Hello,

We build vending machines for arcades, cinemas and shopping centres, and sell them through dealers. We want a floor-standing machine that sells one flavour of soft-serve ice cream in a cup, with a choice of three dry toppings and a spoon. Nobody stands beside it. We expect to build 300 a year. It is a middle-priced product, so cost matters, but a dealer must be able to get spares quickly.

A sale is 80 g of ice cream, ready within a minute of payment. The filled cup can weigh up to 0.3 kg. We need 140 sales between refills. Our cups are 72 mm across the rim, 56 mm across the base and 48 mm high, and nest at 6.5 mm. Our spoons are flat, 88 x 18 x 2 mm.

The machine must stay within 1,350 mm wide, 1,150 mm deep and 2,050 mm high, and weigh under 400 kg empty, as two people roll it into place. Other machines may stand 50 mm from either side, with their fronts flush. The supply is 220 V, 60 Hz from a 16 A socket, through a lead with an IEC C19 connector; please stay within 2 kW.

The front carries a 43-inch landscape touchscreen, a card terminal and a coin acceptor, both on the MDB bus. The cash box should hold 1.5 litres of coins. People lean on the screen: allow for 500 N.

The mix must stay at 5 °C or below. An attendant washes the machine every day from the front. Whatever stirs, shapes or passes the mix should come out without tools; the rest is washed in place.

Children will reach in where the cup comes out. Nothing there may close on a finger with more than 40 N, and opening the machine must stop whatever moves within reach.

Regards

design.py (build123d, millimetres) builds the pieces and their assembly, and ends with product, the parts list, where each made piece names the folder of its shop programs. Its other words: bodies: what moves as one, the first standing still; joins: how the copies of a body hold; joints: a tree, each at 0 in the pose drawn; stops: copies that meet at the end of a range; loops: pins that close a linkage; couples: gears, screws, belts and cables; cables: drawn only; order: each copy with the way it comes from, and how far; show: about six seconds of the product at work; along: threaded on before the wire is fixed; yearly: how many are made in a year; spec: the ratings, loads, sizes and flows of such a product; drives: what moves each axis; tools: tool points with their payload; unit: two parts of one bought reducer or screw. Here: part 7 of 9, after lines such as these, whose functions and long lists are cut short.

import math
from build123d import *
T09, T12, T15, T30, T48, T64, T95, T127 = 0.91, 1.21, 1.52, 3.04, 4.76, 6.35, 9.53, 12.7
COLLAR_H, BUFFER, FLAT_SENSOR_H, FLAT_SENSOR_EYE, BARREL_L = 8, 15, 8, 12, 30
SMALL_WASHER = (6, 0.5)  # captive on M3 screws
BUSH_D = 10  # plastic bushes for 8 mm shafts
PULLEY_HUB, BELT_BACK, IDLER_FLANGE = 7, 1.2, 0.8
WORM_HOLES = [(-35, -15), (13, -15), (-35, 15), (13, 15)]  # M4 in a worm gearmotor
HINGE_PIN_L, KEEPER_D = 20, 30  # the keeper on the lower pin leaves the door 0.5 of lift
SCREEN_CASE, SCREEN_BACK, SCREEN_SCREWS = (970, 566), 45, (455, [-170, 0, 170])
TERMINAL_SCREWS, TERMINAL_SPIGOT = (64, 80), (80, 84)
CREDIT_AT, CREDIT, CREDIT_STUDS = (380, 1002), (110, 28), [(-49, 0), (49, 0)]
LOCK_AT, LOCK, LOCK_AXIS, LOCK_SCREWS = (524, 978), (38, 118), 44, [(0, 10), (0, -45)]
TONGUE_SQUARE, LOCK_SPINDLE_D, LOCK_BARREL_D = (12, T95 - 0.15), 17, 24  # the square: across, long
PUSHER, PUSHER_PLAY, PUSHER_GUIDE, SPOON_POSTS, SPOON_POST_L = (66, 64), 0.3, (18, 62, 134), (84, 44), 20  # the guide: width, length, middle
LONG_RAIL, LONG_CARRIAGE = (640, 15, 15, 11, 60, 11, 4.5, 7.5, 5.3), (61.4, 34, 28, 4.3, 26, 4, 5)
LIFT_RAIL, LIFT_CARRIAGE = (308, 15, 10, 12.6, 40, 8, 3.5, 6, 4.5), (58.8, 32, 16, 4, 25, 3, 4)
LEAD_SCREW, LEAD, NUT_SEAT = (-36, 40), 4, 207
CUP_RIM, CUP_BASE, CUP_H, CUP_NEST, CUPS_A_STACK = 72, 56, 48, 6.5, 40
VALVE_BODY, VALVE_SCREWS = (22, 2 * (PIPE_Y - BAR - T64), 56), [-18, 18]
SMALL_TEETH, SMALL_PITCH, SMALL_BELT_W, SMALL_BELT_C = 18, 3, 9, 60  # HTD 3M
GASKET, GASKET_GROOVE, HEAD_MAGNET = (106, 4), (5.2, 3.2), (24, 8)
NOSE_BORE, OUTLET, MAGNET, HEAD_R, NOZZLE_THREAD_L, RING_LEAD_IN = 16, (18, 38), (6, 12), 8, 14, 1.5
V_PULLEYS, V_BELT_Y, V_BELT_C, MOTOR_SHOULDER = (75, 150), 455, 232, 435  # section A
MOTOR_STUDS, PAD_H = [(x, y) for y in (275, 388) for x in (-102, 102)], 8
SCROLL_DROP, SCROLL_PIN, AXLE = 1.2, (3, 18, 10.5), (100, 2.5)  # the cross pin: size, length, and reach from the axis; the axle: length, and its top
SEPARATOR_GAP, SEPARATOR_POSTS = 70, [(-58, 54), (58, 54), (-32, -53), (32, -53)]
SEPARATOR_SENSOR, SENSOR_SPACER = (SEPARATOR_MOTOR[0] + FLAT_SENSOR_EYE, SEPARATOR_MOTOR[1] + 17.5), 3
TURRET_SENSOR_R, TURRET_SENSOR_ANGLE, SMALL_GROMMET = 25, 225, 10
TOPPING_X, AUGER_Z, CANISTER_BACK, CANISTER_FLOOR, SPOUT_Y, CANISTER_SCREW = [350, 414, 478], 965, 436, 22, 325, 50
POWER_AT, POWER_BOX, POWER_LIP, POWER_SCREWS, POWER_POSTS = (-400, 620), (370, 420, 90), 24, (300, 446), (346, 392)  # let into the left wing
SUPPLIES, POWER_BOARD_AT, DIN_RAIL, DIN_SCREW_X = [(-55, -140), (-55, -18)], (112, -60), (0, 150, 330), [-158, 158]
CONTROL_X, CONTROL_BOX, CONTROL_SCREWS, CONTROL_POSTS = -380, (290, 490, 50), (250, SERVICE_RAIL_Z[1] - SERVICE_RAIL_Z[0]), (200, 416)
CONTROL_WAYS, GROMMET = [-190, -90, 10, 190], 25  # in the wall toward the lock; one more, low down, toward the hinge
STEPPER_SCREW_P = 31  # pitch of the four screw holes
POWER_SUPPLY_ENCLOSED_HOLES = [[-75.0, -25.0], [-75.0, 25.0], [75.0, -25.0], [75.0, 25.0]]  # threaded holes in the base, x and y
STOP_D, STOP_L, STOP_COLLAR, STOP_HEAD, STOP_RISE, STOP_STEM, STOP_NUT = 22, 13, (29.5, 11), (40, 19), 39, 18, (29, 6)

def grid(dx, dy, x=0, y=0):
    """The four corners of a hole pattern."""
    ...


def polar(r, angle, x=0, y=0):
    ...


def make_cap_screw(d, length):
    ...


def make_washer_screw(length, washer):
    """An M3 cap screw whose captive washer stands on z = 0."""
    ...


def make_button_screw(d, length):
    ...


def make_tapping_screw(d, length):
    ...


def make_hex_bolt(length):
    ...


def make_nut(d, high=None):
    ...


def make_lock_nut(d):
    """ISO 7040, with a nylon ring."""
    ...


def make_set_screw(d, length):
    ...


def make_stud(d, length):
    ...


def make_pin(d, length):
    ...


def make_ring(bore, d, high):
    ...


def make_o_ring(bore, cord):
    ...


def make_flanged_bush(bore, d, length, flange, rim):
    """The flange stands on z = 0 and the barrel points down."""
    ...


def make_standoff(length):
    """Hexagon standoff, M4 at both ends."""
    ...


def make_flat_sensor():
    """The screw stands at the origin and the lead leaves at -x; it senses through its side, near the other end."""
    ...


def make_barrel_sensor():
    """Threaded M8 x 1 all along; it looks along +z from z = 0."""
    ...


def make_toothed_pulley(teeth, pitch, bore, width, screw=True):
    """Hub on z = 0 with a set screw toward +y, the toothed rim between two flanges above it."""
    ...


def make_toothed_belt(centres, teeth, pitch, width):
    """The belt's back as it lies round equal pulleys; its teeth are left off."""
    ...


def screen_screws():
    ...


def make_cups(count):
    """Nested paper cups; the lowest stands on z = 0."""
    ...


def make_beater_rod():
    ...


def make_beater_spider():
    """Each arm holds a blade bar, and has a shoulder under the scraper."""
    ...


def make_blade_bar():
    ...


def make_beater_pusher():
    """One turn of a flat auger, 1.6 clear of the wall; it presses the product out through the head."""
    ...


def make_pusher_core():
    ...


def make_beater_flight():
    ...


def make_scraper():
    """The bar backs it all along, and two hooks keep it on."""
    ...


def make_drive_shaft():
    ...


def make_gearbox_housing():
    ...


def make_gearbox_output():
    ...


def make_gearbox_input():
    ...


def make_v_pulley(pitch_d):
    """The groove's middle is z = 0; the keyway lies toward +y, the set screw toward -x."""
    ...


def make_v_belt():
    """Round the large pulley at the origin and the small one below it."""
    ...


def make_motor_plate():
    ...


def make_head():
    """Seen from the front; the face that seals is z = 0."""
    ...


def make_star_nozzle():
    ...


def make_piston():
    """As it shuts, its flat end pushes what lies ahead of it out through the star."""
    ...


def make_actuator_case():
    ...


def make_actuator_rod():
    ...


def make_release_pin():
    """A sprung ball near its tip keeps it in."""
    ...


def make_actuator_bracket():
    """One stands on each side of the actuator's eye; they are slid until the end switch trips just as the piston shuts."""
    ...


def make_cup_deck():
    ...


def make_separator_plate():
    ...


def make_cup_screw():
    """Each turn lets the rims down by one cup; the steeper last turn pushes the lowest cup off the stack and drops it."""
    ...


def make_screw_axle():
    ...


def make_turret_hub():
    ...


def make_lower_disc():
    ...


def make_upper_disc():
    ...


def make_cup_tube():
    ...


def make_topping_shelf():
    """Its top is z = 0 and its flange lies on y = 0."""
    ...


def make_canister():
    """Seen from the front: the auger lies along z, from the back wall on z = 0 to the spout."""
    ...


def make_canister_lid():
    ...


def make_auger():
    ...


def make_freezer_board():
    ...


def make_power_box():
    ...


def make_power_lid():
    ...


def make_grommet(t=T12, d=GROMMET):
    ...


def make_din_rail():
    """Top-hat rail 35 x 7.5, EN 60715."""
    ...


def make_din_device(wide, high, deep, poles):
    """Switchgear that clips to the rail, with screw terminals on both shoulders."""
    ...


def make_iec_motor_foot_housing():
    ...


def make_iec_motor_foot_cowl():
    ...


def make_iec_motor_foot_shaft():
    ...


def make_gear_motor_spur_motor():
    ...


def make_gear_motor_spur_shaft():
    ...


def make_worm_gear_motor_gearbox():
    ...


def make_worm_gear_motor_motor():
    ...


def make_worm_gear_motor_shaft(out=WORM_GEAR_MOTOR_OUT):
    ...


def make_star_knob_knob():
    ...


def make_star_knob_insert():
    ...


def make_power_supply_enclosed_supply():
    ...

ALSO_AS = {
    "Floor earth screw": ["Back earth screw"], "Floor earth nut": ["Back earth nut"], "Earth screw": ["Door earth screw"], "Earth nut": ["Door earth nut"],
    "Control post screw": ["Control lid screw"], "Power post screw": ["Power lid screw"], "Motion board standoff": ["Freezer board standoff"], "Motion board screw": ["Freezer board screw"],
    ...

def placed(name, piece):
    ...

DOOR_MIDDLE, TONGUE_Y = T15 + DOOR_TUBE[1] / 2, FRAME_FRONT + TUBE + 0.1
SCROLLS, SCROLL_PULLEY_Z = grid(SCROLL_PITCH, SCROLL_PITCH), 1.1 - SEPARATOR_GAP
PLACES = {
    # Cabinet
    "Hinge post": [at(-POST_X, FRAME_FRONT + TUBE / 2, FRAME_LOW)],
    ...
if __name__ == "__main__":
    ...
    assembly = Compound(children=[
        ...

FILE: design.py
        *placed("Agitator pulley", make_toothed_pulley(SMALL_TEETH, SMALL_PITCH, 8, SMALL_BELT_W)),  # Agitator pulley
        *placed("Agitator set screw", make_set_screw(3, 4)),  # Agitator set screw
        *placed("Beater rod", make_beater_rod()),  # Beater rod
        *placed("Beater spider", make_beater_spider()),  # Beater spider
        *placed("Beater flight", make_beater_flight()),  # Beater flight
        *placed("Blade bar", make_blade_bar()),  # Blade bar
        *placed("Pusher core", make_pusher_core()),  # Pusher core
        *placed("Beater pusher", make_beater_pusher()),  # Beater pusher
        *placed("Scraper", make_scraper()),  # Scraper
        *placed("Drive shaft", make_drive_shaft()),  # Drive shaft
        *placed("Gearbox output", make_gearbox_output()),  # Gearbox output
        *placed("Gearbox input", make_gearbox_input()),  # Gearbox input
        *placed("Gearbox pulley", make_v_pulley(V_PULLEYS[1])),  # Gearbox pulley
        *placed("Gearbox pulley screw", make_set_screw(6, 10)),  # Gearbox pulley screw
        *placed("Beater motor shaft", make_iec_motor_foot_shaft()),  # Beater motor shaft
        *placed("Motor pulley", make_v_pulley(V_PULLEYS[0])),  # Motor pulley
        *placed("Motor pulley screw", make_set_screw(6, 10)),  # Motor pulley screw
        *placed("Gearbox housing", make_gearbox_housing()),  # Gearbox housing
        *placed("Gearbox bolt", make_hex_bolt(30)),  # Gearbox bolt
        *placed("Gearbox nut", make_lock_nut(8)),  # Gearbox nut
        *placed("Beater motor housing", make_iec_motor_foot_housing()),  # Beater motor housing
        *placed("Beater motor cowl", make_iec_motor_foot_cowl()),  # Beater motor cowl
        *placed("V-belt", make_v_belt()),  # V-belt
        *placed("Motor plate", make_motor_plate()),  # Motor plate
        *placed("Motor bolt", make_hex_bolt(25)),  # Motor bolt
        *placed("Motor nut", make_lock_nut(8)),  # Motor nut
        *placed("Motor stud", make_stud(8, 100)),  # Motor stud
        *placed("Stud top nut", make_lock_nut(8)),  # Stud top nut
        *placed("Stud lock nut", make_nut(8)),  # Stud lock nut
        *placed("Upper stud nut", make_nut(8)),  # Upper stud nut
        *placed("Upper motor pad", make_ring(8.4, 25, PAD_H)),  # Upper motor pad
        *placed("Lower motor pad", make_ring(8.4, 25, PAD_H)),  # Lower motor pad
        *placed("Lower stud nut", make_lock_nut(8)),  # Lower stud nut
        *placed("Head", make_head()),  # Head
        *placed("Head gasket", make_o_ring(*GASKET)),  # Head gasket
        *placed("Head magnet", make_set_screw(*MAGNET)),  # Head magnet
        *placed("Head stud", make_stud(8, 45)),  # Head stud
        *placed("Hand nut", make_star_knob_knob()),  # Hand nut
        *placed("Hand nut insert", make_star_knob_insert()),  # Hand nut insert
        *placed("Star nozzle", make_star_nozzle()),  # Star nozzle
        *placed("Nozzle screw", make_button_screw(4, 16)),  # Nozzle screw
        *placed("Head sensor", make_flat_sensor()),  # Head sensor
        *placed("Actuator bracket", make_actuator_bracket()),  # Actuator bracket
        *placed("Actuator bracket screw", make_button_screw(5, 8)),  # Actuator bracket screw
        *placed("Actuator case", make_actuator_case()),  # Actuator case
        *placed("Actuator bolt", make_cap_screw(6, 30)),  # Actuator bolt
        *placed("Actuator nut", make_lock_nut(6)),  # Actuator nut
        *placed("Piston", make_piston()),  # Piston
        *placed("Piston ring", make_o_ring(19, 3.55)),  # Piston ring
        *placed("Actuator rod", make_actuator_rod()),  # Actuator rod
        *placed("Release pin", make_release_pin()),  # Release pin
        *placed("Cup deck", make_cup_deck()),  # Cup deck
        *placed("Cup deck screw", make_button_screw(5, 8)),  # Cup deck screw
        *placed("Separator post", make_standoff(SEPARATOR_GAP)),  # Separator post
        *placed("Separator plate", make_separator_plate()),  # Separator plate
        *placed("Separator screw", make_button_screw(4, 10)),  # Separator screw
        *placed("Upper screw bush", make_flanged_bush(8.06, BUSH_D, 3, 15, 1)),  # Upper screw bush
        *placed("Separator motor", make_gear_motor_spur_motor()),  # Separator motor
        *placed("Separator belt", make_toothed_belt([(-SMALL_BELT_C, 0), (0, 0)], SMALL_TEETH, SMALL_PITCH, SMALL_BELT_W)),  # Separator belt
        *placed("Screw belt", make_toothed_belt([SCROLLS[k] for k in (0, 1, 3, 2)], SMALL_TEETH, SMALL_PITCH, SMALL_BELT_W)),  # Screw belt
        *placed("Sensor spacer", make_ring(3.2, 6, SENSOR_SPACER)),  # Sensor spacer
        *placed("Separator sensor", make_flat_sensor()),  # Separator sensor
        *placed("Separator sensor screw", make_cap_screw(3, 14)),  # Separator sensor screw
        *placed("Turret gearbox", make_worm_gear_motor_gearbox()),  # Turret gearbox
        *placed("Turret motor", make_worm_gear_motor_motor()),  # Turret motor
        *placed("Turret motor screw", make_button_screw(4, 8)),  # Turret motor screw
        *placed("Turret sensor", make_flat_sensor()),  # Turret sensor
        *placed("Turret grommet", make_grommet(T30, SMALL_GROMMET)),  # Turret grommet
        *placed("Cup sensor", make_barrel_sensor()),  # Cup sensor
        *placed("Separator motor shaft", make_gear_motor_spur_shaft()),  # Separator motor shaft
        *placed("Separator drive pulley", make_toothed_pulley(SMALL_TEETH, SMALL_PITCH, 6, SMALL_BELT_W)),  # Separator drive pulley
        *placed("Separator drive set screw", make_set_screw(3, 10)),  # Separator drive set screw
        *placed("Separator pulley", make_toothed_pulley(SMALL_TEETH, SMALL_PITCH, 8, SMALL_BELT_W)),  # Separator pulley
        *placed("Separator set screw", make_set_screw(3, 4)),  # Separator set screw
        *placed("Screw axle", make_screw_axle()),  # Screw axle
        *placed("Cup screw", make_cup_screw()),  # Cup screw
        *placed("Cup screw pin", make_pin(*SCROLL_PIN[:2])),  # Cup screw pin
        *placed("Screw pulley", make_toothed_pulley(SMALL_TEETH, SMALL_PITCH, 8, SMALL_BELT_W)),  # Screw pulley
        *placed("Screw set screw", make_set_screw(3, 4)),  # Screw set screw
        *placed("Turret motor shaft", make_worm_gear_motor_shaft()),  # Turret motor shaft
        *placed("Turret hub", make_turret_hub()),  # Turret hub
        *placed("Turret set screw", make_set_screw(4, 8)),  # Turret set screw
        *placed("Lower disc", make_lower_disc()),  # Lower disc
        *placed("Disc screw", make_button_screw(4, 20)),  # Disc screw
        *placed("Upper disc", make_upper_disc()),  # Upper disc
        *placed("Cup tube", make_cup_tube()),  # Cup tube
        *placed("Cup stack", make_cups(CUPS_A_STACK)),  # Cup stack
        *placed("Topping shelf", make_topping_shelf()),  # Topping shelf
        *placed("Shelf screw", make_button_screw(5, 8)),  # Shelf screw
        *placed("Canister", make_canister()),  # Canister
        *placed("Canister lid", make_canister_lid()),  # Canister lid
        *placed("Canister screw", make_cap_screw(4, 8)),  # Canister screw
        *placed("Auger motor", make_gear_motor_spur_motor()),  # Auger motor
        *placed("Auger motor screw", make_washer_screw(6, SMALL_WASHER)),  # Auger motor screw
        *placed("Auger", make_auger()),  # Auger
        *placed("Auger motor shaft", make_gear_motor_spur_shaft()),  # Auger motor shaft
        *placed("Power box", make_power_box()),  # Power box
        *placed("Power box screw", make_button_screw(5, 8)),  # Power box screw
        *placed("Power post", make_standoff(POWER_BOX[2])),  # Power post
        *placed("Power post screw", make_button_screw(4, 8)),  # Power post screw
        *placed("Earth screw", make_cap_screw(4, 10)),  # Earth screw
        *placed("Earth nut", make_nut(4)),  # Earth nut
        *placed("Power lid", make_power_lid()),  # Power lid
        *placed("Power grommet", make_grommet()),  # Power grommet
        *placed("Supply 24 V", make_power_supply_enclosed_supply()),  # Supply 24 V
        *placed("Supply 12 V", make_power_supply_enclosed_supply()),  # Supply 12 V
        *placed("Supply screw", make_button_screw(4, 5)),  # Supply screw
        *placed("DIN rail", make_din_rail()),  # DIN rail
        *placed("DIN rail screw", make_tapping_screw(3.5, 6.5)),  # DIN rail screw
        *placed("Breaker", make_din_device(36, 82, 72, 2)),  # Breaker
        *placed("Mains filter", make_din_device(45, 76, 56, 3)),  # Mains filter
        *placed("Compressor contactor", make_din_device(45, 70, 76, 4)),  # Compressor contactor
        *placed("Beater contactor", make_din_device(45, 96, 76, 4)),  # Beater contactor
        *placed("Current transducer", make_din_device(18, 80, 60, 2)),  # Current transducer
        *placed("Terminals", make_din_device(30, 50, 48, 5)),  # Terminals
        *placed("Fuse holder", make_din_device(18, 80, 60, 1)),  # Fuse holder
        *placed("Buffer module", make_din_device(45, 80, 60, 2)),  # Buffer module
        *placed("Freezer board", make_freezer_board()),  # Freezer board
    ])


# ---------------------------------------------------------------- what the pieces are made of, or bought as
def made(material, finish):
    return {"material": material, "finish": finish}


def bought(name, material, finish, grams, threads=None):
    return {"bought": name, "material": material, "finish": finish, "grams": grams, **({"threads": threads} if threads else {})}


def tapped(d, points, z, length, male=False, pitch=None):
    """Threads along z in a bought unit."""
    return [{"male": male, "d": d, "pitch": pitch or {3: 0.5, 4: 0.7, 5: 0.8, 6: 1, 8: 1.25, 12: 1.75}[d], "from": [x, y, z], "to": [x, y, z + length]} for x, y in points]


def spur_motor(rpm, torque):
    return bought(f"gear motor 37 mm, 24 V, {rpm} rpm, {torque} N m", "steel", "zinc steel", 158, tapped(3, [polar(15.5, 30 + 60 * k, 0, -7) for k in range(6)], 0, -3))


def spur_shaft(rpm, torque):
    return bought(f"gear motor 37 mm, 24 V, {rpm} rpm, {torque} N m", "steel", "steel", 7)


def worm(name, metal, grams, threads=None):
    return bought(name, metal, metal, grams, threads)


def washer_screw(length, washer):
    return bought(f"socket cap screw M3 x {length} with captive washer {washer[0]} x {washer[1]}", "stainless steel 304", "stainless steel", 1, tapped(3, [(0, 0)], 0, washer[1] - length, True))


def grommet(d, panel_t):
    return {**bought(f"rubber grommet for a {d} mm hole, bore {d - 6}, {panel_t} mm panel", "rubber EPDM", "black rubber", round(0.08 * d, 1)), "flexible": True}


def carriage(name, size, grams):
    return bought(name, "bearing steel", "ground steel", grams, tapped(size[5], grid(size[4], size[4]), size[2], -size[6]))


def pulley(name, bore, r, grams):
    return bought("flanged toothed pulley " + name + ", one set screw", "aluminium", "aluminium", grams, [{"male": False, "d": 3, "pitch": 0.5, "from": [0, r, PULLEY_HUB / 2], "to": [0, bore / 2, PULLEY_HUB / 2]}])


def v_pulley(d, grams):
    return bought(f"V-belt pulley SPA {d}, one groove, bore 19 with keyway", "cast iron", "black steel", grams, [{"male": False, "d": 6, "pitch": 1, "from": [-21, 0, 14.5], "to": [-9.5, 0, 14.5]}])


def belt(name, grams):
    return bought(name, "rubber", "black rubber", grams)


def standoff(length):
    return bought(f"hexagon standoff M4 x {length}, female-female", "stainless steel 303", "stainless steel", round(0.3 * length), tapped(4, [(0, 0)], length, -10) + tapped(4, [(0, 0)], 0, 10))


def supply(rating):
    return bought(f"enclosed power supply {rating}, 215 x 115 x 30", "aluminium", "aluminium", 660, tapped(4, POWER_SUPPLY_ENCLOSED_HOLES, 0, 4))


def switchgear(name, grams):
    return bought(name + ", clip for DIN rail", "PA6-GF30 V0", "light grey plastic", grams)


PINK = "#f6d3e2 paint"
FRAME, SKIN, DARK = made("mild steel S235", PINK), made("steel DC01", PINK), made("mild steel S235", "dark grey paint")
STAINLESS, GALVANISED = made("stainless steel 304", "stainless steel"), made("galvanised steel DX51D", "zinc steel")
ALUMINIUM, COPPER = made("aluminium 6061-T6", "aluminium"), made("copper", "copper")
ACETAL, CLEAR_ACRYLIC = made("acetal (POM)", "white plastic"), made("acrylic", "clear")

CASTOR = "levelling castor, wheel 50, plate 73 x 73, 250 kg"
MONITOR = "touch monitor 43 inch, panel mount, 12 V 60 W"
CARD_TERMINAL = "card payment terminal, MDB, 24 V 6 W"
COIN_ACCEPTOR = "front-entry coin acceptor, MDB, 24 V 5 W"
CREDIT_DISPLAY = "LED credit display, four digits, 12 V 1 W"
HANDLE_LOCK = "vending door handle lock, quarter turn, with detent, steel spindle 17"
TRAVERSE_GUIDE = "profile rail and carriage 15, standard, 640 long, 11.4 kN"
LIFT_GUIDE = "profile rail and carriage miniature 15, long, 308 long, 6.37 kN"
NEMA_23 = "NEMA stepper motor 23, 56 x 56, D shaft 8, 1.2 N m"
LIFT_MOTOR = "lead screw stepper motor 17 x 48, Tr8 x 4 with two starts, 400 long"
ARM_MOTOR = "worm gear motor 24 V 30 rpm, 1.8 N m, 58 x 40, shaft 8 mm, with Hall encoder"
TURRET_MOTOR = "worm gear motor 24 V 10 rpm, 3.5 N m, 58 x 40, shaft 8 mm"
SHUTTER_MOTOR = "worm gear motor 24 V 60 rpm, 1 N m, self-locking, 58 x 40, shaft 8 x 25"
CONDENSING_UNIT = "refrigeration condensing unit R404A, 220 V 60 Hz 755 W, 1400 W at -10 C, with drier and pressure switch"
IEC_MOTOR = "IEC foot motor 80 B3, 0.75 kW, 1700 rpm, 220 V 60 Hz, one phase with capacitor"
GEARBOX = "planetary gearbox 5 to 1, 60 N m, on feet, square socket 14"
ACTUATOR = "electric linear actuator 24 V, 300 N, 25 mm/s, stroke 35, with end switches"
STAR_KNOB = "star knob 40, M8 threaded bush, DIN 6336"
STOP_SWITCH = "emergency stop button 22 mm, 40 mm head, twist release, 2 NC, 24 V 10 A"
CANISTER = "vending ingredient canister 1.1 l with auger"
SMALL_BELT = "timing belt HTD 174-3M-9"
SMALL_PULLEY = {bore: pulley(f"18-3M-09, bore {bore}", bore, 10.1, 11) for bore in (6, 8)}
BARREL_THREAD = tapped(8, [(0, 0)], 0, -BARREL_L, True, 1)
LIGHT_SENSOR = bought("photoelectric sensor M8 x 1, diffuse, class 1 laser, adjustable to 200 mm, 24 V", "nickel brass", "nickel", 15, BARREL_THREAD)
HOME_SENSOR = bought("inductive home sensor 24 x 8 x 8, side-looking, 2.5 mm, 24 V", "PBT", "yellow plastic", 5)
RUBBER_STOP = bought("rubber stop buffer 15 x 15, stud M4", "rubber NR", "black rubber", 5, tapped(4, [(0, 0)], 0, -6, True))
FLANGE_NUT = bought("serrated flange nut M5, class 8, zinc plated, DIN 6923", "steel, class 8", "zinc steel", 2.1, tapped(5, [(0, 0)], 0, 5))
PLASTIC_BUSH = bought("flanged plastic bush 8 x 10 x 4, food grade", "acetal (POM)", "blue plastic", 0.3)
MOTOR_PAD = bought("anti-vibration pad 25 x 8 with bonded steel washer, M8", "rubber NR", "black rubber", 9)
COLLAR = bought("shaft collar DIN 705 A 8", "stainless steel 303", "stainless steel", 9, [{"male": False, "d": 4, "pitch": 0.7, "from": [0, 8, COLLAR_H / 2], "to": [0, 4, COLLAR_H / 2]}])


# ---------------------------------------------------------------- names of copies, joins and steps
def numbered(name):
    """The copies that stand at the places of this name."""
    piece = next((piece for piece, uses in ALSO_AS.items() if name in uses), name)
    uses = [piece, *ALSO_AS.get(piece, ())]
    before = sum(len(PLACES[use]) for use in uses[:uses.index(name)])
    return [f"{piece}-{before + k + 1}" for k in range(len(PLACES[name]))]


def every(*names):
    """All copies of these pieces; a name with a number stands for that copy."""
    return [copy for name in names for copy in (numbered(name) if name in PLACES else [name])]


def joined(how, *pairs):
    """Each pair: a piece or copy and what it is joined to, copy by copy where both have several."""
    joins = []
    for first, second in pairs:
        a, b = every(first), every(second)
        joins += [[a[k % len(a)], b[k % len(b)], how] for k in range(max(len(a), len(b)))]
    return joins


def put(way, travel, *names):
    return {"put": every(*names), "from": list(way), "travel": travel}


def start(*names):
    return {"put": every(*names)}


def in_place(how, *names):
    return {"put": every(*names), "in_place": how}


def driven(*names, travel=30):
    """Screws, nuts and bushes go in along their own axes."""
    steps = []
    for name in names:
        ways = {}
        for copy, place in zip(every(name), PLACES[name]):
            ways.setdefault(tuple(round(v, 3) + 0.0 for v in place.z_axis.direction), []).append(copy)
        steps += [put(way, travel, *copies) for way, copies in ways.items()]
    return steps


def group(name, *steps):
    return {"group": name, "steps": list(steps)}


def joint(name, kind, parent, place, way, span=None, moves=None, **more):
    return {"name": name, "type": kind, "on": parent, "moves": moves or name, "at": [round(v, 3) for v in place.position], "axis": list(way), **({"range": list(span)} if span else {}), **more}


def drive(name, fixed, moving, rated, peak, speed):
    return {"joint": name, "by": [fixed, moving], "rated": rated, "peak": peak, "speed": speed}


def belted(follows, leads, wheel, driver, band):
    return {"follows": follows, "drive": leads, "between": [wheel, driver], "belt": band}


PIECES = {
    # Cabinet
    "Hinge post": {"folder": "hinge_post", **FRAME},
    "Lock post": {"folder": "lock_post", **FRAME},
    "Rear post": {"folder": "rear_post", **FRAME},
    "Cross rail": {"folder": "cross_rail", **FRAME},
    "Side rail": {"folder": "side_rail", **FRAME},
    "Floor": {"folder": "floor", **SKIN},
    "Floor earth screw": {"bought": "ISO7380 M5x12"},
    "Floor earth nut": FLANGE_NUT,
    "Roof": {"folder": "roof", **SKIN},
    "Side panel": {"folder": "side_panel", **SKIN},
    "Left wing": {"folder": "left_wing", **SKIN},
    "Right wing": {"folder": "right_wing", **SKIN},
    "Bay roof": {"folder": "bay_roof", **SKIN},
    "Back panel": {"folder": "back_panel", **SKIN},
    "Back screw": {"bought": "TAPPING 4.8x13"},
    "Intake frame": bought("self-adhesive foam strip 12 x 40", "foam", "dark grey plastic", 25),
    "Intake filter": bought("washable mesh dust filter 340 x 309 in a frame of magnet strip", "ferrite magnet in PVC", "black plastic", 150),
    "Castor pad": {"folder": "castor_pad", **FRAME},
    "Castor plate": bought(CASTOR, "zinc steel", "zinc steel", 260),
    "Castor body": bought(CASTOR, "die-cast aluminium", "#dcdcdc paint", 300, tapped(12, [(0, 0)], -56, 5) + tapped(12, [(0, 0)], -19, 10)),
    "Castor wheel": bought(CASTOR, "PA6", "black plastic", 55),
    "Castor foot": bought(CASTOR, "PA6", "black plastic", 130, tapped(12, [(0, 0)], -60, 13, True) + tapped(12, [(0, 0)], -25, 13, True)),
    "Castor screw": {"bought": "ISO4762 M6x12"},
    "Hinge plate": {"folder": "hinge_plate", **FRAME},
    "Hinge pin": bought("dowel pin with internal thread, ISO 8733, 12 x 20, M6, unhardened", "steel", "steel", 15, tapped(6, [(0, 0)], HINGE_PIN_L, -12)),
    "Hinge keeper": {"folder": "hinge_keeper", **STAINLESS},
    "Door seal": bought("self-adhesive hollow door seal 18 x 10, 1020 long", "rubber EPDM", "black rubber", 100),
    "Door switch": bought("door interlock switch, two poles, 10 A, travel 8, trips at 3, pull to override", "PA6", "black plastic", 30),
    "Door switch screw": {"bought": "TAPPING 3.5x22"},
    "Mains inlet": bought("IEC appliance inlet C20, 16 A, screwed", "PA6", "black plastic", 22),
    "Inlet boot": {**bought("insulating boot for an IEC C20 inlet", "TPE", "black rubber", 9), "flexible": True},
    "Inlet screw": {"bought": "ISO7380 M3x8"},
    "Inlet nut": {"bought": "ISO4032 M3"},
    "Stop body": bought(STOP_SWITCH, "PA6", "black plastic", 14, tapped(STOP_D, [(0, 0)], -0.5, 0.5 - STOP_L, True, 1.5)),
    "Stop head": bought(STOP_SWITCH, "PA6", "red plastic", 14),
    "Stop nut": bought(STOP_SWITCH, "PA6", "grey plastic", 4, tapped(STOP_D, [(0, 0)], 0, STOP_NUT[1], False, 1.5)),
    "Stop contacts": bought(STOP_SWITCH, "PA6", "grey plastic", 28),
    # Door
    "Door skin": {"folder": "door_skin", **SKIN},
    "Door cap": {"folder": "door_cap", **FRAME},
    "Door stile": {"folder": "door_stile", **FRAME},
    "Door rail": {"folder": "door_rail", **FRAME},
    "Service rail": {"folder": "service_rail", **FRAME},
    "Track arm": {"folder": "track_arm", **FRAME},
    "Hinge bush": bought("sintered flanged bush 12 x 16 x 6.5", "sintered bronze", "bronze", 7),
    "Door stop": {"folder": "door_stop", **FRAME},
    "Side seal": bought("self-adhesive lip seal 38 x 16, 1650 long", "rubber EPDM", "black rubber", 140),
    "Lock plate": {"folder": "lock_plate", **FRAME},
    "Screen case": bought(MONITOR, "aluminium", "aluminium", 14000, tapped(5, screen_screws(), -SCREEN_BACK, 10)),
    "Screen glass": bought(MONITOR, "glass", "black plastic", 1100),
    "Screen panel": bought(MONITOR, "glass", "#8fc3dc plastic", 4900),
    "Screen bracket": {"folder": "screen_bracket", **SKIN},
    "Screen screw": {"bought": "ISO7380 M5x10"},
    "Terminal base": bought(CARD_TERMINAL, "PC", "black plastic", 150, tapped(4, grid(*TERMINAL_SCREWS), 0, 8)),
    "Terminal shell": bought(CARD_TERMINAL, "PC", "#f2d422 plastic", 130),
    "Terminal display": bought(CARD_TERMINAL, "glass", "#d5e27a plastic", 10),
    "Terminal slot": bought(CARD_TERMINAL, "PC", "black plastic", 5),
    "Terminal screw": {"bought": "ISO7380 M4x8"},
    "Coin plate": bought(COIN_ACCEPTOR, "zinc", "#45464a paint", 280),
    "Coin mechanism": bought(COIN_ACCEPTOR, "PC", "black plastic", 260),
    "Coin screw": {"bought": "ISO7380 M3x10"},
    "Coin nut": {"bought": "ISO4032 M3"},
    "Credit case": bought(CREDIT_DISPLAY, "ABS", "black plastic", 45, tapped(3, CREDIT_STUDS, 0, -8, True)),
    "Credit lens": bought(CREDIT_DISPLAY, "acrylic", "#b3140c plastic", 8),
    "Credit nut": {"bought": "ISO4032 M3"},
    "Lock housing": bought(HANDLE_LOCK, "zinc", "#cfcfcd paint", 380, tapped(4, LOCK_SCREWS, 0, 8)),
    "Lock screw": {"bought": "ISO7380 M4x8"},
    "Lock handle": bought(HANDLE_LOCK, "zinc", "#cfcfcd paint", 60),
    "Lock spindle": bought(HANDLE_LOCK, "steel C45", "zinc steel", 215, tapped(8, [(0, 0)], -TONGUE_Y - TONGUE_SQUARE[1], 20)),
    "Lock tongue": {"folder": "lock_tongue", **STAINLESS},
    "Tongue washer": bought("large washer ISO 7093 M8, 24 x 2", "stainless steel 304", "stainless steel", 6),
    "Tongue screw": {"bought": "ISO7380 M8x16"},
    "Spoon pocket": {"folder": "spoon_pocket", **made("ABS", "black plastic")},
    "Pocket screw": {"bought": "TAPPING 2.2x6"},
    "Flap pin": bought("knurled hinge pin 2 x 108, stainless", "stainless steel 304", "stainless steel", 2.7),
    "Spoon flap": {"folder": "spoon_flap", **made("PA12", "black plastic")},
    "Port rim": {"folder": "port_rim", **made("acrylic", "translucent #dff6ff plastic")},
    "Port lamp": bought("LED strip 4 mm, blue, 24 V 4 W, self-adhesive", "silicone", "#4aa8ff plastic", 8),
    "Port liner": {"folder": "port_liner", **made("ABS", "#0b4c94 plastic")},
    "Rim screw": {"bought": "ISO7380 M3x10"},
    "Port plate": {"folder": "port_plate", **STAINLESS},
    "Port box": {"folder": "port_box", **STAINLESS},
    "Port screw": {"bought": "TAPPING 4.8x13"},
    "Port sensor": LIGHT_SENSOR,
    "Port sensor nut": {"bought": "ISO4035 M8x1"},
    "Port drip tray": bought("stainless tray 280 x 108 x 25 with a magnet in its base", "stainless steel 430, ferrite magnet", "stainless steel", 330),
    "Shutter guide": {"folder": "shutter_guide", **ACETAL},
    "Guide screw": {"bought": "ISO7380 M3x12"},
    "Shutter buffer": RUBBER_STOP,
    "Shutter sensor": bought("inductive limit sensor M8 x 1, factor 1, range 2 mm on all metals, 24 V", "nickel brass", "nickel", 15, BARREL_THREAD),
    "Shutter gearbox": worm(SHUTTER_MOTOR, "zinc alloy", 230, tapped(4, WORM_HOLES, 0, -6)),
    "Shutter motor": worm(SHUTTER_MOTOR, "nickel", 160),
    "Shutter motor screw": {"bought": "ISO10642 M4x8"},
    "Cash tray": {"folder": "cash_tray", **STAINLESS},
    "Cash box": {"folder": "cash_box", **GALVANISED},
    "Coin chute": {"folder": "coin_chute", **STAINLESS},
    "Shutter motor shaft": worm(SHUTTER_MOTOR, "steel", 23),
    "Shutter pinion": {"folder": "shutter_pinion", **made("brass C360", "brass")},
    "Pinion set screw": {"bought": "ISO4026 M4x6"},
    "Shutter": {"folder": "shutter", **made("aluminium 5052-H32", "#10365a anodised aluminium")},
    "Shutter rack": {"folder": "shutter_rack", **made("brass C360", "brass")},
    "Rack screw": washer_screw(16, SMALL_WASHER),
    # Spoon dispenser
    "Spoon deck": {"folder": "spoon_deck", **STAINLESS},
    "Spoon magazine": {"folder": "spoon_magazine", **STAINLESS},
    "Spoon chute": {"folder": "spoon_chute", **STAINLESS},
    "Spoon well": {"folder": "spoon_well", **STAINLESS},
    "Spoon hood": {"folder": "spoon_hood", **STAINLESS},
    "Pusher guide": {"folder": "pusher_guide", **ACETAL},
    "Spoon post": standoff(SPOON_POST_L),
    "Spoon motor plate": {"folder": "spoon_motor_plate", **STAINLESS},
    "Spoon motor": spur_motor(60, 0.5),
    "Spoon sensor": HOME_SENSOR,
    "Spoon motor shaft": spur_shaft(60, 0.5),
    "Spoon crank": {"folder": "spoon_crank", **ALUMINIUM},
    "Crank pin": {"bought": "ISO2338 4x30"},
    "Spoon pusher": {"folder": "spoon_pusher", **STAINLESS},
    "Spoon stack": {**bought("flat ice cream spoons 88 x 18 x 2, stack of 160", "beech", "beech", 260), "prop": True},
    # Control box in the door
    "Control box": {"folder": "control_box", **GALVANISED},
    "Control box screw": {"bought": "TAPPING 4.8x13"},
    "Control post": standoff(CONTROL_BOX[2]),
    "Control post screw": {"bought": "ISO7380 M4x8"},
    "Control lid": {"folder": "control_lid", **GALVANISED},
    "Control grommet": grommet(GROMMET, 1.2),
    "Motion board": {"folder": "motion_board", **made("FR4", "green plastic")},
    "Motion board standoff": {"bought": "STANDOFF M3x8"},
    "Motion board screw": {"bought": "ISO4762 M3x6"},
    "Computer": bought("vending computer with 4G modem and MDB port, 12 V 24 W", "aluminium", "black paint", 650),
    "Computer screw": {"bought": "TAPPING 3.5x6.5"},
    # Traverse
    "Track": {"folder": "track", **ALUMINIUM},
    "Track screw": {"bought": "ISO7380 M5x20"},
    "Track nut": {"bought": "ISO4032 M5"},
    "Traverse rail": bought(TRAVERSE_GUIDE, "bearing steel", "ground steel", 930),
    "Traverse rail screw": {"bought": "ISO4762 M4x20"},
    "Traverse buffer": RUBBER_STOP,
    "Traverse sensor": HOME_SENSOR,
    "Traverse sensor screw": {"bought": "ISO4762 M3x12"},
    "Traverse motor caps": bought(NEMA_23, "die-cast aluminium", "aluminium", 106),
    "Traverse motor stator": bought(NEMA_23, "laminated steel", "black paint", 585),
    "Traverse motor screw": {"bought": "ISO4762 M5x25"},
    "Traverse motor nut": FLANGE_NUT,
    "Idler washer": {"bought": "ISO7089 M5"},
    "Idler axle": bought("shoulder screw 6 x 12, M5, ISO 7379, 12.9", "alloy steel", "blackened steel", 6, tapped(5, [(0, 0)], 0, -9.5, True)),
    "Traverse belt": belt("timing belt HTD 3M, 9 wide, open-ended, 1530 long", 34),
    "Traverse motor shaft": bought(NEMA_23, "stainless steel 303", "ground steel", 9.4),
    "Traverse pulley": pulley("24-3M-09, bore 8", 8, 12.9, 20),
    "Traverse set screw": {"bought": "ISO4026 M3x6"},
    "Idler": bought("toothed idler HTD 3M, 24 teeth, on two sealed ball bearings, bore 6, 11.6 wide", "aluminium", "aluminium", 16),
    "Traverse carriage": carriage(TRAVERSE_GUIDE, LONG_CARRIAGE, 180),
    "Column foot": {"folder": "column_foot", **ALUMINIUM},
    "Foot screw": {"bought": "ISO4762 M4x14"},
    "Belt clamp": {"folder": "belt_clamp", **ALUMINIUM},
    "Clamp screw": {"bought": "ISO4762 M4x16"},
    "Belt jaw": {"folder": "belt_jaw", **ALUMINIUM},
    "Jaw screw": {"bought": "ISO4762 M3x12"},
    "Column": {"folder": "column", **ALUMINIUM},
    "Column screw": {"bought": "ISO4762 M4x18"},
    "Chain bracket": {"folder": "chain_bracket", **STAINLESS},
    "Chain end": bought("end link of a plastic cable chain, 12 x 16 inside", "PA6-GF30", "black plastic", 3),
    "Chain screw": {"bought": "ISO7380 M3x6"},
    "Column top": {"folder": "column_top", **ALUMINIUM},
    "Column top screw": {"bought": "ISO4762 M4x16"},
    "Lift rail": bought(LIFT_GUIDE, "bearing steel", "ground steel", 326),
    "Lift rail screw": {"bought": "ISO4762 M3x12"},
    "Lift buffer": RUBBER_STOP,
    "Lift sensor": HOME_SENSOR,
    "Lift motor caps": bought(LIFT_MOTOR, "die-cast aluminium", "aluminium", 54, tapped(3, grid(STEPPER_SCREW_P, STEPPER_SCREW_P), 0, -4.5)),
    "Lift motor stator": bought(LIFT_MOTOR, "laminated steel", "black paint", 310),
    "Lift motor screw": {"bought": "ISO4762 M3x10"},
    "Lead screw bush": PLASTIC_BUSH,
    "Lead screw": bought(LIFT_MOTOR, "stainless steel 304", "rolled steel", 132, tapped(8, [(0, 0)], 3, 397, True, 2)),
    # Lift, arm and spinner
    "Lift carriage": carriage(LIFT_GUIDE, LIFT_CARRIAGE, 92),
    "Lift bracket": {"folder": "lift_bracket", **STAINLESS},
    "Bracket screw": {"bought": "ISO4762 M3x6"},
    "Lift nut": bought(LIFT_MOTOR, "brass", "brass", 14, tapped(8, [(0, 0)], NUT_SEAT + 1.5, -15, False, 2)),
    "Lift nut screw": {"bought": "ISO7380 M3x8"},
    "Arm gearbox": worm(ARM_MOTOR, "zinc alloy", 230, tapped(4, WORM_HOLES, 0, -6)),
    "Arm motor": worm(ARM_MOTOR, "nickel", 160),
    "Pivot housing": {"folder": "pivot_housing", **ALUMINIUM},
    "Pivot screw": {"bought": "ISO4762 M4x35"},
    "Pivot outer ring": {"bought": "BEARING 6804"},
    "Arm sensor": HOME_SENSOR,
    "Arm sensor screw": {"bought": "ISO7380 M3x12"},
    "Arm motor shaft": worm(ARM_MOTOR, "steel", 19),
    "Pivot inner ring": {"bought": "BEARING 6804"},
    "Arm hub": {"folder": "arm_hub", **ALUMINIUM},
    "Hub set screw": {"bought": "ISO4026 M4x6"},
    "Arm flag": {"bought": "ISO2338 3x30"},
    "Cup arm": {"folder": "cup_arm", **ALUMINIUM},
    "Arm screw": {"bought": "ISO7380 M4x12"},
    "Spinner motor": spur_motor(60, 0.5),
    "Spinner housing": {"folder": "spinner_housing", **ALUMINIUM},
    "Spinner screw": {"bought": "ISO4762 M3x18"},
    "Spinner outer ring": {"bought": "BEARING 6804"},
    "Spinner motor shaft": spur_shaft(60, 0.5),
    "Spinner inner ring": {"bought": "BEARING 6804"},
    "Cup holder": {"folder": "cup_holder", **ACETAL},
    "Holder set screw": {"bought": "ISO4026 M3x8"},
    "Cup": {**bought("paper cup, rim 72, 140 ml", "card", "white", 4), "prop": True},
    # Freezer frame and refrigeration
    "Freezer foot": {"folder": "freezer_foot", **DARK},
    "Freezer front post": {"folder": "freezer_front_post", **DARK},
    "Freezer rear post": {"folder": "freezer_rear_post", **DARK},
    "Freezer side rail": {"folder": "freezer_side_rail", **DARK},
    "Freezer cross rail": {"folder": "freezer_cross_rail", **DARK},
    "Valve bracket": {"folder": "valve_bracket", **DARK},
    "Deck": {"folder": "deck", **DARK},
    "Deck grommet": grommet(GROMMET, 5),
    "Deck earth screw": {"bought": "ISO4762 M5x6"},
    "Foot bolt": {"bought": "ISO4017 M8x16"},
    "Foot nut": {"bought": "ISO7040 M8"},
    "Condenser": bought(CONDENSING_UNIT, "zinc steel", "zinc steel", 12850),
    "Compressor": bought(CONDENSING_UNIT, "mild steel S235", "black steel", 15500),
    "Condenser pipes": bought(CONDENSING_UNIT, "copper", "copper", 498),
    "Condenser fan": bought(CONDENSING_UNIT, "aluminium", "aluminium", 152),
    "Liquid elbow": bought("copper brazing elbow 1/4 inch", "copper", "copper", 8),
    "Suction elbow": bought("copper brazing elbow 3/8 inch", "copper", "copper", 14),
    "Lower liquid line": {"folder": "lower_liquid_line", **COPPER},
    "Solenoid valves": bought("twin refrigerant solenoid valve 1/4 inch, 24 V 7 W coils", "brass", "brass", 420,
                              [{"male": False, "d": 4, "pitch": 0.7, "from": [0, -VALVE_BODY[1] / 2, z], "to": [0, 7 - VALVE_BODY[1] / 2, z]} for z in VALVE_SCREWS]),
    "Valve screw": {"bought": "ISO4762 M4x12"},
    "Upper liquid line": {"folder": "upper_liquid_line", **COPPER},
    "Expansion valve": bought("thermostatic expansion valve R404A, 1.5 kW, 1/4 inch", "brass", "brass", 210),
    "Valve bulb": bought("sensing bulb 12 x 60 of the expansion valve, with its strap clip", "copper", "copper", 30),
    "Inlet stub": {"folder": "inlet_stub", **COPPER},
    "Outlet stub": {"folder": "outlet_stub", **COPPER},
    "Accumulator": bought("suction accumulator 0.2 l, 3/8 inch", "copper", "copper", 380),
    "Suction line": {"folder": "suction_line", **COPPER},
    "Capillary coupling": bought("copper brazing reducer 1/4 inch to 2 mm", "copper", "copper", 3),
    "Hopper capillary": {"folder": "hopper_capillary", **COPPER},
    "Pressure regulator": bought("evaporator pressure regulator R404A, 1/4 inch, set to 4.5 bar", "brass", "brass", 260),
    "Hopper return": {"folder": "hopper_return", **COPPER},
    "Suction lagging": bought("closed-cell pipe insulation, 9 thick, self-adhesive sleeve and tape, 1.3 m", "foam", "black rubber", 60),
    "Valve lagging": bought("closed-cell pipe insulation, 9 thick, self-adhesive sleeve and tape, 0.2 m", "foam", "black rubber", 8),
    # Cylinder and hopper
    "Barrel": {"folder": "barrel", **STAINLESS},
    "Front flange": {"folder": "front_flange", **STAINLESS},
    "Flange spacer": {"folder": "flange_spacer", **ACETAL},
    "Jacket helix": {"folder": "jacket_helix", **STAINLESS},
    "Rear cover": {"folder": "rear_cover", **STAINLESS},
    "Weep tube": {"folder": "weep_tube", **STAINLESS},
    "Jacket": {"folder": "jacket", **STAINLESS},
    "Inlet socket": {"folder": "inlet_socket", **STAINLESS},
    "Outlet socket": {"folder": "outlet_socket", **STAINLESS},
    "Feed neck": {"folder": "feed_neck", **STAINLESS},

    "Hopper floor": {"folder": "hopper_floor", **STAINLESS},
    "Hopper half": {"folder": "hopper_half", **STAINLESS},
    "Standpipe": {"folder": "standpipe", **STAINLESS},
    "Hopper coil": {"folder": "hopper_coil", **COPPER},
    "Hopper probe": bought("level and temperature probe, NTC 10 k, food grade", "stainless steel 304", "stainless steel", 20),
    "Cylinder probe": bought("temperature probe NTC 10 k, 5 x 42", "stainless steel 304", "stainless steel", 5),
    "Stem channel": {"folder": "stem_channel", **STAINLESS},
    "Stem back": {"folder": "stem_back", **STAINLESS},
    "Casing floor": {"folder": "casing_floor", **STAINLESS},
    "Casing half": {"folder": "casing_half", **STAINLESS},
    "Casing top": {"folder": "casing_top", **STAINLESS},
    "Foam": bought("two-part rigid polyurethane pour foam, 40 kg/m3", "foam", "#efe6b8 plastic", 720),
    "Feed tube": {"folder": "feed_tube", **STAINLESS},
    "Hopper lid": {"folder": "hopper_lid", **STAINLESS},
    "Lid foam": bought("rigid polyurethane board, 20 thick, 383 x 263", "foam", "#efe6b8 plastic", 80),
    "Lid liner": {"folder": "lid_liner", **STAINLESS},
    "Lid handle": {"folder": "lid_handle", **STAINLESS},
    "Shaft seal": bought("V-ring seal V-20A, food grade", "rubber FKM", "black rubber", 2),
    "Fascia": {"folder": "fascia", **STAINLESS},
    "Clinch nut": {"bought": "CLINCH M5", "material": "hardened stainless steel A286", "finish": "stainless steel"},  # the kind made for stainless sheet
    "Fascia grommet": grommet(GROMMET, 3),
    "Fascia screw": {"bought": "TAPPING 4.8x13"},
    "Flange screw": {"bought": "ISO7380 M6x12"},
    "Splash panel": {"folder": "splash_panel", **STAINLESS},
    "Drip tray": {"folder": "drip_tray", **STAINLESS},
    "Drip tray end": {"folder": "drip_tray_end", **STAINLESS},
    "Tray arm": {"folder": "tray_arm", **STAINLESS},
    "Waste tub": bought("food tub, 4 litres", "PP", "white plastic", 180),
    # Agitator
    "Agitator bush": PLASTIC_BUSH,
    "Agitator bracket": {"folder": "agitator_bracket", **STAINLESS},
    "Agitator bracket screw": {"bought": "ISO4762 M5x8"},
    "Agitator motor": spur_motor(60, 0.5),
    "Agitator belt": belt(SMALL_BELT, 4),
    "Agitator motor shaft": spur_shaft(60, 0.5),
    "Agitator drive pulley": SMALL_PULLEY[6],
    "Agitator drive set screw": {"bought": "ISO4026 M3x4"},
    "Agitator shaft": {"folder": "agitator_shaft", **STAINLESS},
    "Agitator collar": COLLAR,
    "Collar set screw": {"bought": "ISO4026 M4x4", "finish": "stainless steel"},
    "Agitator paddle": {"folder": "agitator_paddle", **STAINLESS},
    "Paddle sleeve": {"folder": "paddle_sleeve", **STAINLESS},
    "Agitator pulley": SMALL_PULLEY[8],
    "Agitator set screw": {"bought": "ISO4026 M3x4"},
    # Beater and its drive
    "Beater rod": {"folder": "beater_rod", **STAINLESS},
    "Beater spider": {"folder": "beater_spider", **STAINLESS},
    "Beater flight": {"folder": "beater_flight", **STAINLESS},
    "Blade bar": {"folder": "blade_bar", **STAINLESS},
    "Pusher core": {"folder": "pusher_core", **STAINLESS},
    "Beater pusher": {"folder": "beater_pusher", **STAINLESS},
    "Scraper": {"folder": "scraper", **ACETAL},
    "Drive shaft": {"folder": "drive_shaft", **STAINLESS},
    "Gearbox output": bought(GEARBOX, "steel", "steel", 155),
    "Gearbox input": bought(GEARBOX, "steel", "steel", 300),
    "Gearbox pulley": v_pulley(V_PULLEYS[1], 1900),
    "Gearbox pulley screw": {"bought": "ISO4026 M6x10"},
    "Beater motor shaft": bought(IEC_MOTOR, "steel C45", "steel", 2755),
    "Motor pulley": v_pulley(V_PULLEYS[0], 620),
    "Motor pulley screw": {"bought": "ISO4026 M6x10"},
    "Gearbox housing": bought(GEARBOX, "die-cast aluminium", "aluminium", 4000),
    "Gearbox bolt": {"bought": "ISO4017 M8x30"},
    "Gearbox nut": {"bought": "ISO7040 M8"},
    "Beater motor housing": bought(IEC_MOTOR, "aluminium", "#1d5560 paint", 6460),
    "Beater motor cowl": bought(IEC_MOTOR, "mild steel", "black paint", 285),
    "V-belt": belt("wrapped V-belt A31, pitch length 823", 85),
    "Motor plate": {"folder": "motor_plate", **made("mild steel S235", "zinc steel")},
    "Motor bolt": {"bought": "ISO4017 M8x25"},
    "Motor nut": {"bought": "ISO7040 M8"},
    "Motor stud": {"bought": "ROD M8x100"},
    "Stud top nut": {"bought": "ISO7040 M8"},
    "Stud lock nut": {"bought": "ISO4032 M8"},
    "Upper stud nut": {"bought": "ISO4032 M8"},
    "Upper motor pad": MOTOR_PAD,
    "Lower motor pad": MOTOR_PAD,
    "Lower stud nut": {"bought": "ISO7040 M8"},
    # Dispensing head
    "Head": {"folder": "head", **ACETAL},
    "Head gasket": {"bought": "ORING 106x4", "material": "silicone"},
    "Head magnet": bought("magnet in a stainless case, threaded M6 x 12", "stainless steel 304", "stainless steel", 2.3, tapped(6, [(0, 0)], 0, -MAGNET[1], True)),
    "Head stud": {"bought": "ROD M8x45", "finish": "stainless steel"},
    "Hand nut": bought(STAR_KNOB, "pa6, glass-filled", "white plastic", 16.5),
    "Hand nut insert": bought(STAR_KNOB, "stainless steel 304", "stainless steel", 4, tapped(8, [(0, 0)], 0, 14)),
    "Star nozzle": {"folder": "star_nozzle", **ACETAL},
    "Nozzle screw": {"bought": "ISO7380 M4x16", "finish": "stainless steel"},
    "Head sensor": bought("reed safety switch 24 x 8 x 8, 24 V 0.5 A", "PBT", "black plastic", 5),
    "Actuator bracket": {"folder": "actuator_bracket", **STAINLESS},
    "Actuator bracket screw": {"bought": "ISO7380 M5x8"},
    "Actuator case": bought(ACTUATOR, "aluminium", "aluminium", 380),
    "Actuator bolt": {"bought": "ISO4762 M6x30"},
    "Actuator nut": {"bought": "ISO7040 M6"},
    "Piston": {"folder": "piston", **ACETAL},
    "Piston ring": {"bought": "ORING 19x3.55", "material": "silicone"},
    "Actuator rod": bought(ACTUATOR, "stainless steel 304", "stainless steel", 60),
    "Release pin": bought("quick-release detent pin 6 x 25", "stainless steel 303", "stainless steel", 15),
    # Cup magazine
    "Cup deck": {"folder": "cup_deck", **STAINLESS},
    "Cup deck screw": {"bought": "ISO7380 M5x8"},
    "Separator post": standoff(SEPARATOR_GAP),
    "Separator plate": {"folder": "separator_plate", **STAINLESS},
    "Separator screw": {"bought": "ISO7380 M4x10"},
    "Upper screw bush": PLASTIC_BUSH,
    "Separator motor": spur_motor(35, 0.7),
    "Separator belt": belt(SMALL_BELT, 4),
    "Screw belt": belt("timing belt HTD 324-3M-9", 7),
    "Sensor spacer": bought("round spacer M3 x 3, bore 3.2, outside 6", "aluminium", "aluminium", 0.2),
    "Separator sensor": HOME_SENSOR,
    "Separator sensor screw": {"bought": "ISO4762 M3x14"},
    "Turret gearbox": worm(TURRET_MOTOR, "zinc alloy", 230, tapped(4, WORM_HOLES, 0, -6)),
    "Turret motor": worm(TURRET_MOTOR, "nickel", 160),
    "Turret motor screw": {"bought": "ISO7380 M4x8"},
    "Turret sensor": HOME_SENSOR,
    "Turret grommet": grommet(SMALL_GROMMET, 3),
    "Cup sensor": LIGHT_SENSOR,
    "Separator motor shaft": spur_shaft(35, 0.7),
    "Separator drive pulley": SMALL_PULLEY[6],
    "Separator drive set screw": {"bought": "ISO4026 M3x10"},
    "Separator pulley": SMALL_PULLEY[8],
    "Separator set screw": {"bought": "ISO4026 M3x4"},
    "Screw axle": {"folder": "screw_axle", **STAINLESS},
    "Cup screw": {"folder": "cup_screw", **ACETAL},
    "Cup screw pin": {"bought": "ISO2338 3x18", "finish": "stainless steel"},
    "Screw pulley": SMALL_PULLEY[8],
    "Screw set screw": {"bought": "ISO4026 M3x4"},
    "Turret motor shaft": worm(TURRET_MOTOR, "steel", 19),
    "Turret hub": {"folder": "turret_hub", **ALUMINIUM},
    "Turret set screw": {"bought": "ISO4026 M4x8"},
    "Lower disc": {"folder": "lower_disc", **CLEAR_ACRYLIC},
    "Disc screw": {"bought": "ISO7380 M4x20"},
    "Upper disc": {"folder": "upper_disc", **CLEAR_ACRYLIC},
    "Cup tube": {"folder": "cup_tube", **CLEAR_ACRYLIC},
    "Cup stack": {**bought("paper cups, rim 72, sleeve of 40", "card", "white", 160), "prop": True},
    # Toppings
    "Topping shelf": {"folder": "topping_shelf", **STAINLESS},
    "Shelf screw": {"bought": "ISO7380 M5x8"},
    "Canister": bought(CANISTER, "copolyester", "clear", 260, [{"male": False, "d": 4, "pitch": 0.7, "from": [0, -CANISTER_FLOOR, CANISTER_SCREW], "to": [0, 7 - CANISTER_FLOOR, CANISTER_SCREW]}]),
    "Canister lid": bought(CANISTER, "PP", "white plastic", 25),
    "Canister screw": {"bought": "ISO4762 M4x8"},
    "Auger motor": spur_motor(60, 0.5),
    "Auger motor screw": washer_screw(6, SMALL_WASHER),
    "Auger": bought(CANISTER, "acetal (POM)", "white plastic", 25),
    "Auger motor shaft": spur_shaft(60, 0.5),
    # Power box
    "Power box": {"folder": "power_box", **GALVANISED},
    "Power box screw": {"bought": "ISO7380 M5x8"},
    "Power post": standoff(POWER_BOX[2]),
    "Power post screw": {"bought": "ISO7380 M4x8"},
    "Earth screw": {"bought": "ISO4762 M4x10"},
    "Earth nut": {"bought": "ISO4032 M4"},
    "Power lid": {"folder": "power_lid", **GALVANISED},
    "Power grommet": grommet(GROMMET, 1.2),
    "Supply 24 V": supply("24 V 200 W, 8.8 A"),
    "Supply 12 V": supply("12 V 200 W, 17 A"),
    "Supply screw": {"bought": "ISO7380 M4x5"},
    "DIN rail": bought(f"DIN rail 35 x 7.5, {DIN_RAIL[2]} long", "zinc steel", "zinc steel", 108),
    "DIN rail screw": {"bought": "TAPPING 3.5x6.5"},
    "Breaker": switchgear("residual-current breaker, two poles, C16, 30 mA", 200),
    "Mains filter": switchgear("mains filter 250 V 16 A", 240),
    "Compressor contactor": switchgear("contactor 12 A AC-3, coil 24 V DC", 330),
    "Beater contactor": switchgear("contactor 9 A AC-3, coil 24 V DC, with thermal overload 4 to 6 A", 470),
    "Current transducer": switchgear("current transducer 0 to 10 A AC, self-powered, 0 to 20 mA", 90),
    "Terminals": switchgear("terminal blocks 2.5 mm2 with earth, five ways", 60),
    "Fuse holder": switchgear("fuse holder with 10 x 38 fuse, 10 A", 60),
    "Buffer module": switchgear("capacitor buffer module 24 V 4 A, 200 J", 300),
    "Freezer board": {"folder": "freezer_board", **made("FR4", "green plastic")},
}

BODIES = {
    "frame": [],
    "door": every("Door skin", "Door cap", "Door stile", "Door rail", "Service rail", "Track arm", "Hinge bush", "Door stop", "Side seal", "Screen case", "Screen glass", "Screen panel",
                  "Screen bracket", "Screen screw", "Terminal base", "Terminal shell", "Terminal display", "Terminal slot", "Terminal screw", "Coin plate",
                  "Coin mechanism", "Coin screw", "Coin nut", "Credit case", "Credit lens", "Credit nut", "Lock housing", "Lock screw", "Spoon pocket", "Pocket screw",
                  "Flap pin", "Port rim", "Port lamp", "Port liner", "Rim screw", "Port plate", "Port box", "Port screw", "Port sensor", "Port sensor nut",
                  "Shutter guide", "Guide screw", "Shutter buffer", "Shutter sensor", "Shutter sensor nut", "Shutter gearbox", "Shutter motor", "Shutter motor screw", "Cash tray",
                  "Cash box", "Coin chute", "Lock plate", "Spoon deck", "Spoon magazine", "Spoon chute", "Spoon well", "Spoon hood", "Spoon deck screw", "Pusher guide", "Spoon post",
                  "Spoon post screw", "Spoon motor plate", "Spoon plate screw", "Spoon motor", "Spoon motor screw", "Spoon sensor", "Spoon sensor screw", "Port drip tray",
                  "Chain end-1", "Chain screw-1", "Chain screw-2", "Control box", "Control box screw", "Control post", "Control post screw", "Door earth screw", "Door earth nut", "Control lid",
                  "Control lid screw", "Control grommet", "Motion board", "Motion board standoff", "Motion board screw", "Computer", "Computer screw", "Track",
                  "Track screw", "Track nut", "Traverse rail", "Traverse rail screw", "Traverse buffer", "Traverse sensor", "Traverse sensor screw",
                  "Traverse motor caps", "Traverse motor stator", "Traverse motor screw", "Traverse motor nut", "Idler washer", "Idler axle", "Traverse belt"),
    "lock": every("Lock handle", "Lock spindle", "Lock tongue", "Tongue washer", "Tongue screw"),
    "flap": every("Spoon flap"),
    "spoon crank": every("Spoon motor shaft", "Spoon crank", "Crank set screw", "Crank pin"),
    "spoon pusher": every("Spoon pusher"),
    "spoon stack": every("Spoon stack"),
    "pinion": every("Shutter motor shaft", "Shutter pinion", "Pinion set screw"),
    "shutter": every("Shutter", "Shutter rack", "Rack screw"),
    "traverse pulley": every("Traverse motor shaft", "Traverse pulley", "Traverse set screw"),
    "idler": every("Idler"),
    "carriage": every("Traverse carriage", "Column foot", "Foot screw", "Belt clamp", "Clamp screw", "Belt jaw", "Jaw screw", "Column", "Column screw", "Column top", "Column top screw",
                  "Lift rail", "Lift rail screw", "Lift buffer", "Lift sensor", "Lift sensor screw", "Lift motor caps", "Lift motor stator", "Lift motor screw",
                  "Lead screw bush", "Chain bracket", "Chain bracket screw", "Chain end-2", "Chain end-3", *[f"Chain screw-{k}" for k in (3, 4, 5, 6)]),
    "lead screw": every("Lead screw"),
    "lift": every("Lift carriage", "Lift bracket", "Bracket screw", "Lift nut", "Lift nut screw", "Arm gearbox", "Arm motor", "Pivot housing", "Pivot screw", "Pivot outer ring",
                  "Arm sensor", "Arm sensor screw", "Chain end-4", "Chain screw-7", "Chain screw-8"),
    "arm": every("Arm motor shaft", "Pivot inner ring", "Arm hub", "Hub set screw", "Arm flag", "Cup arm", "Arm screw", "Spinner motor", "Spinner housing", "Spinner screw",
                  "Spinner outer ring"),
    "spinner": every("Spinner motor shaft", "Spinner inner ring", "Cup holder", "Holder set screw", "Cup"),
    "fan": every("Condenser fan"),
    "agitator motor": every("Agitator motor shaft", "Agitator drive pulley", "Agitator drive set screw"),
    "agitator": every("Agitator shaft", "Agitator collar", "Collar set screw", "Agitator paddle", "Paddle sleeve", "Agitator pulley", "Agitator set screw"),
    "beater": every("Beater rod", "Beater spider", "Beater flight", "Blade bar", "Pusher core", "Beater pusher", "Scraper", "Drive shaft", "Shaft seal", "Gearbox output"),
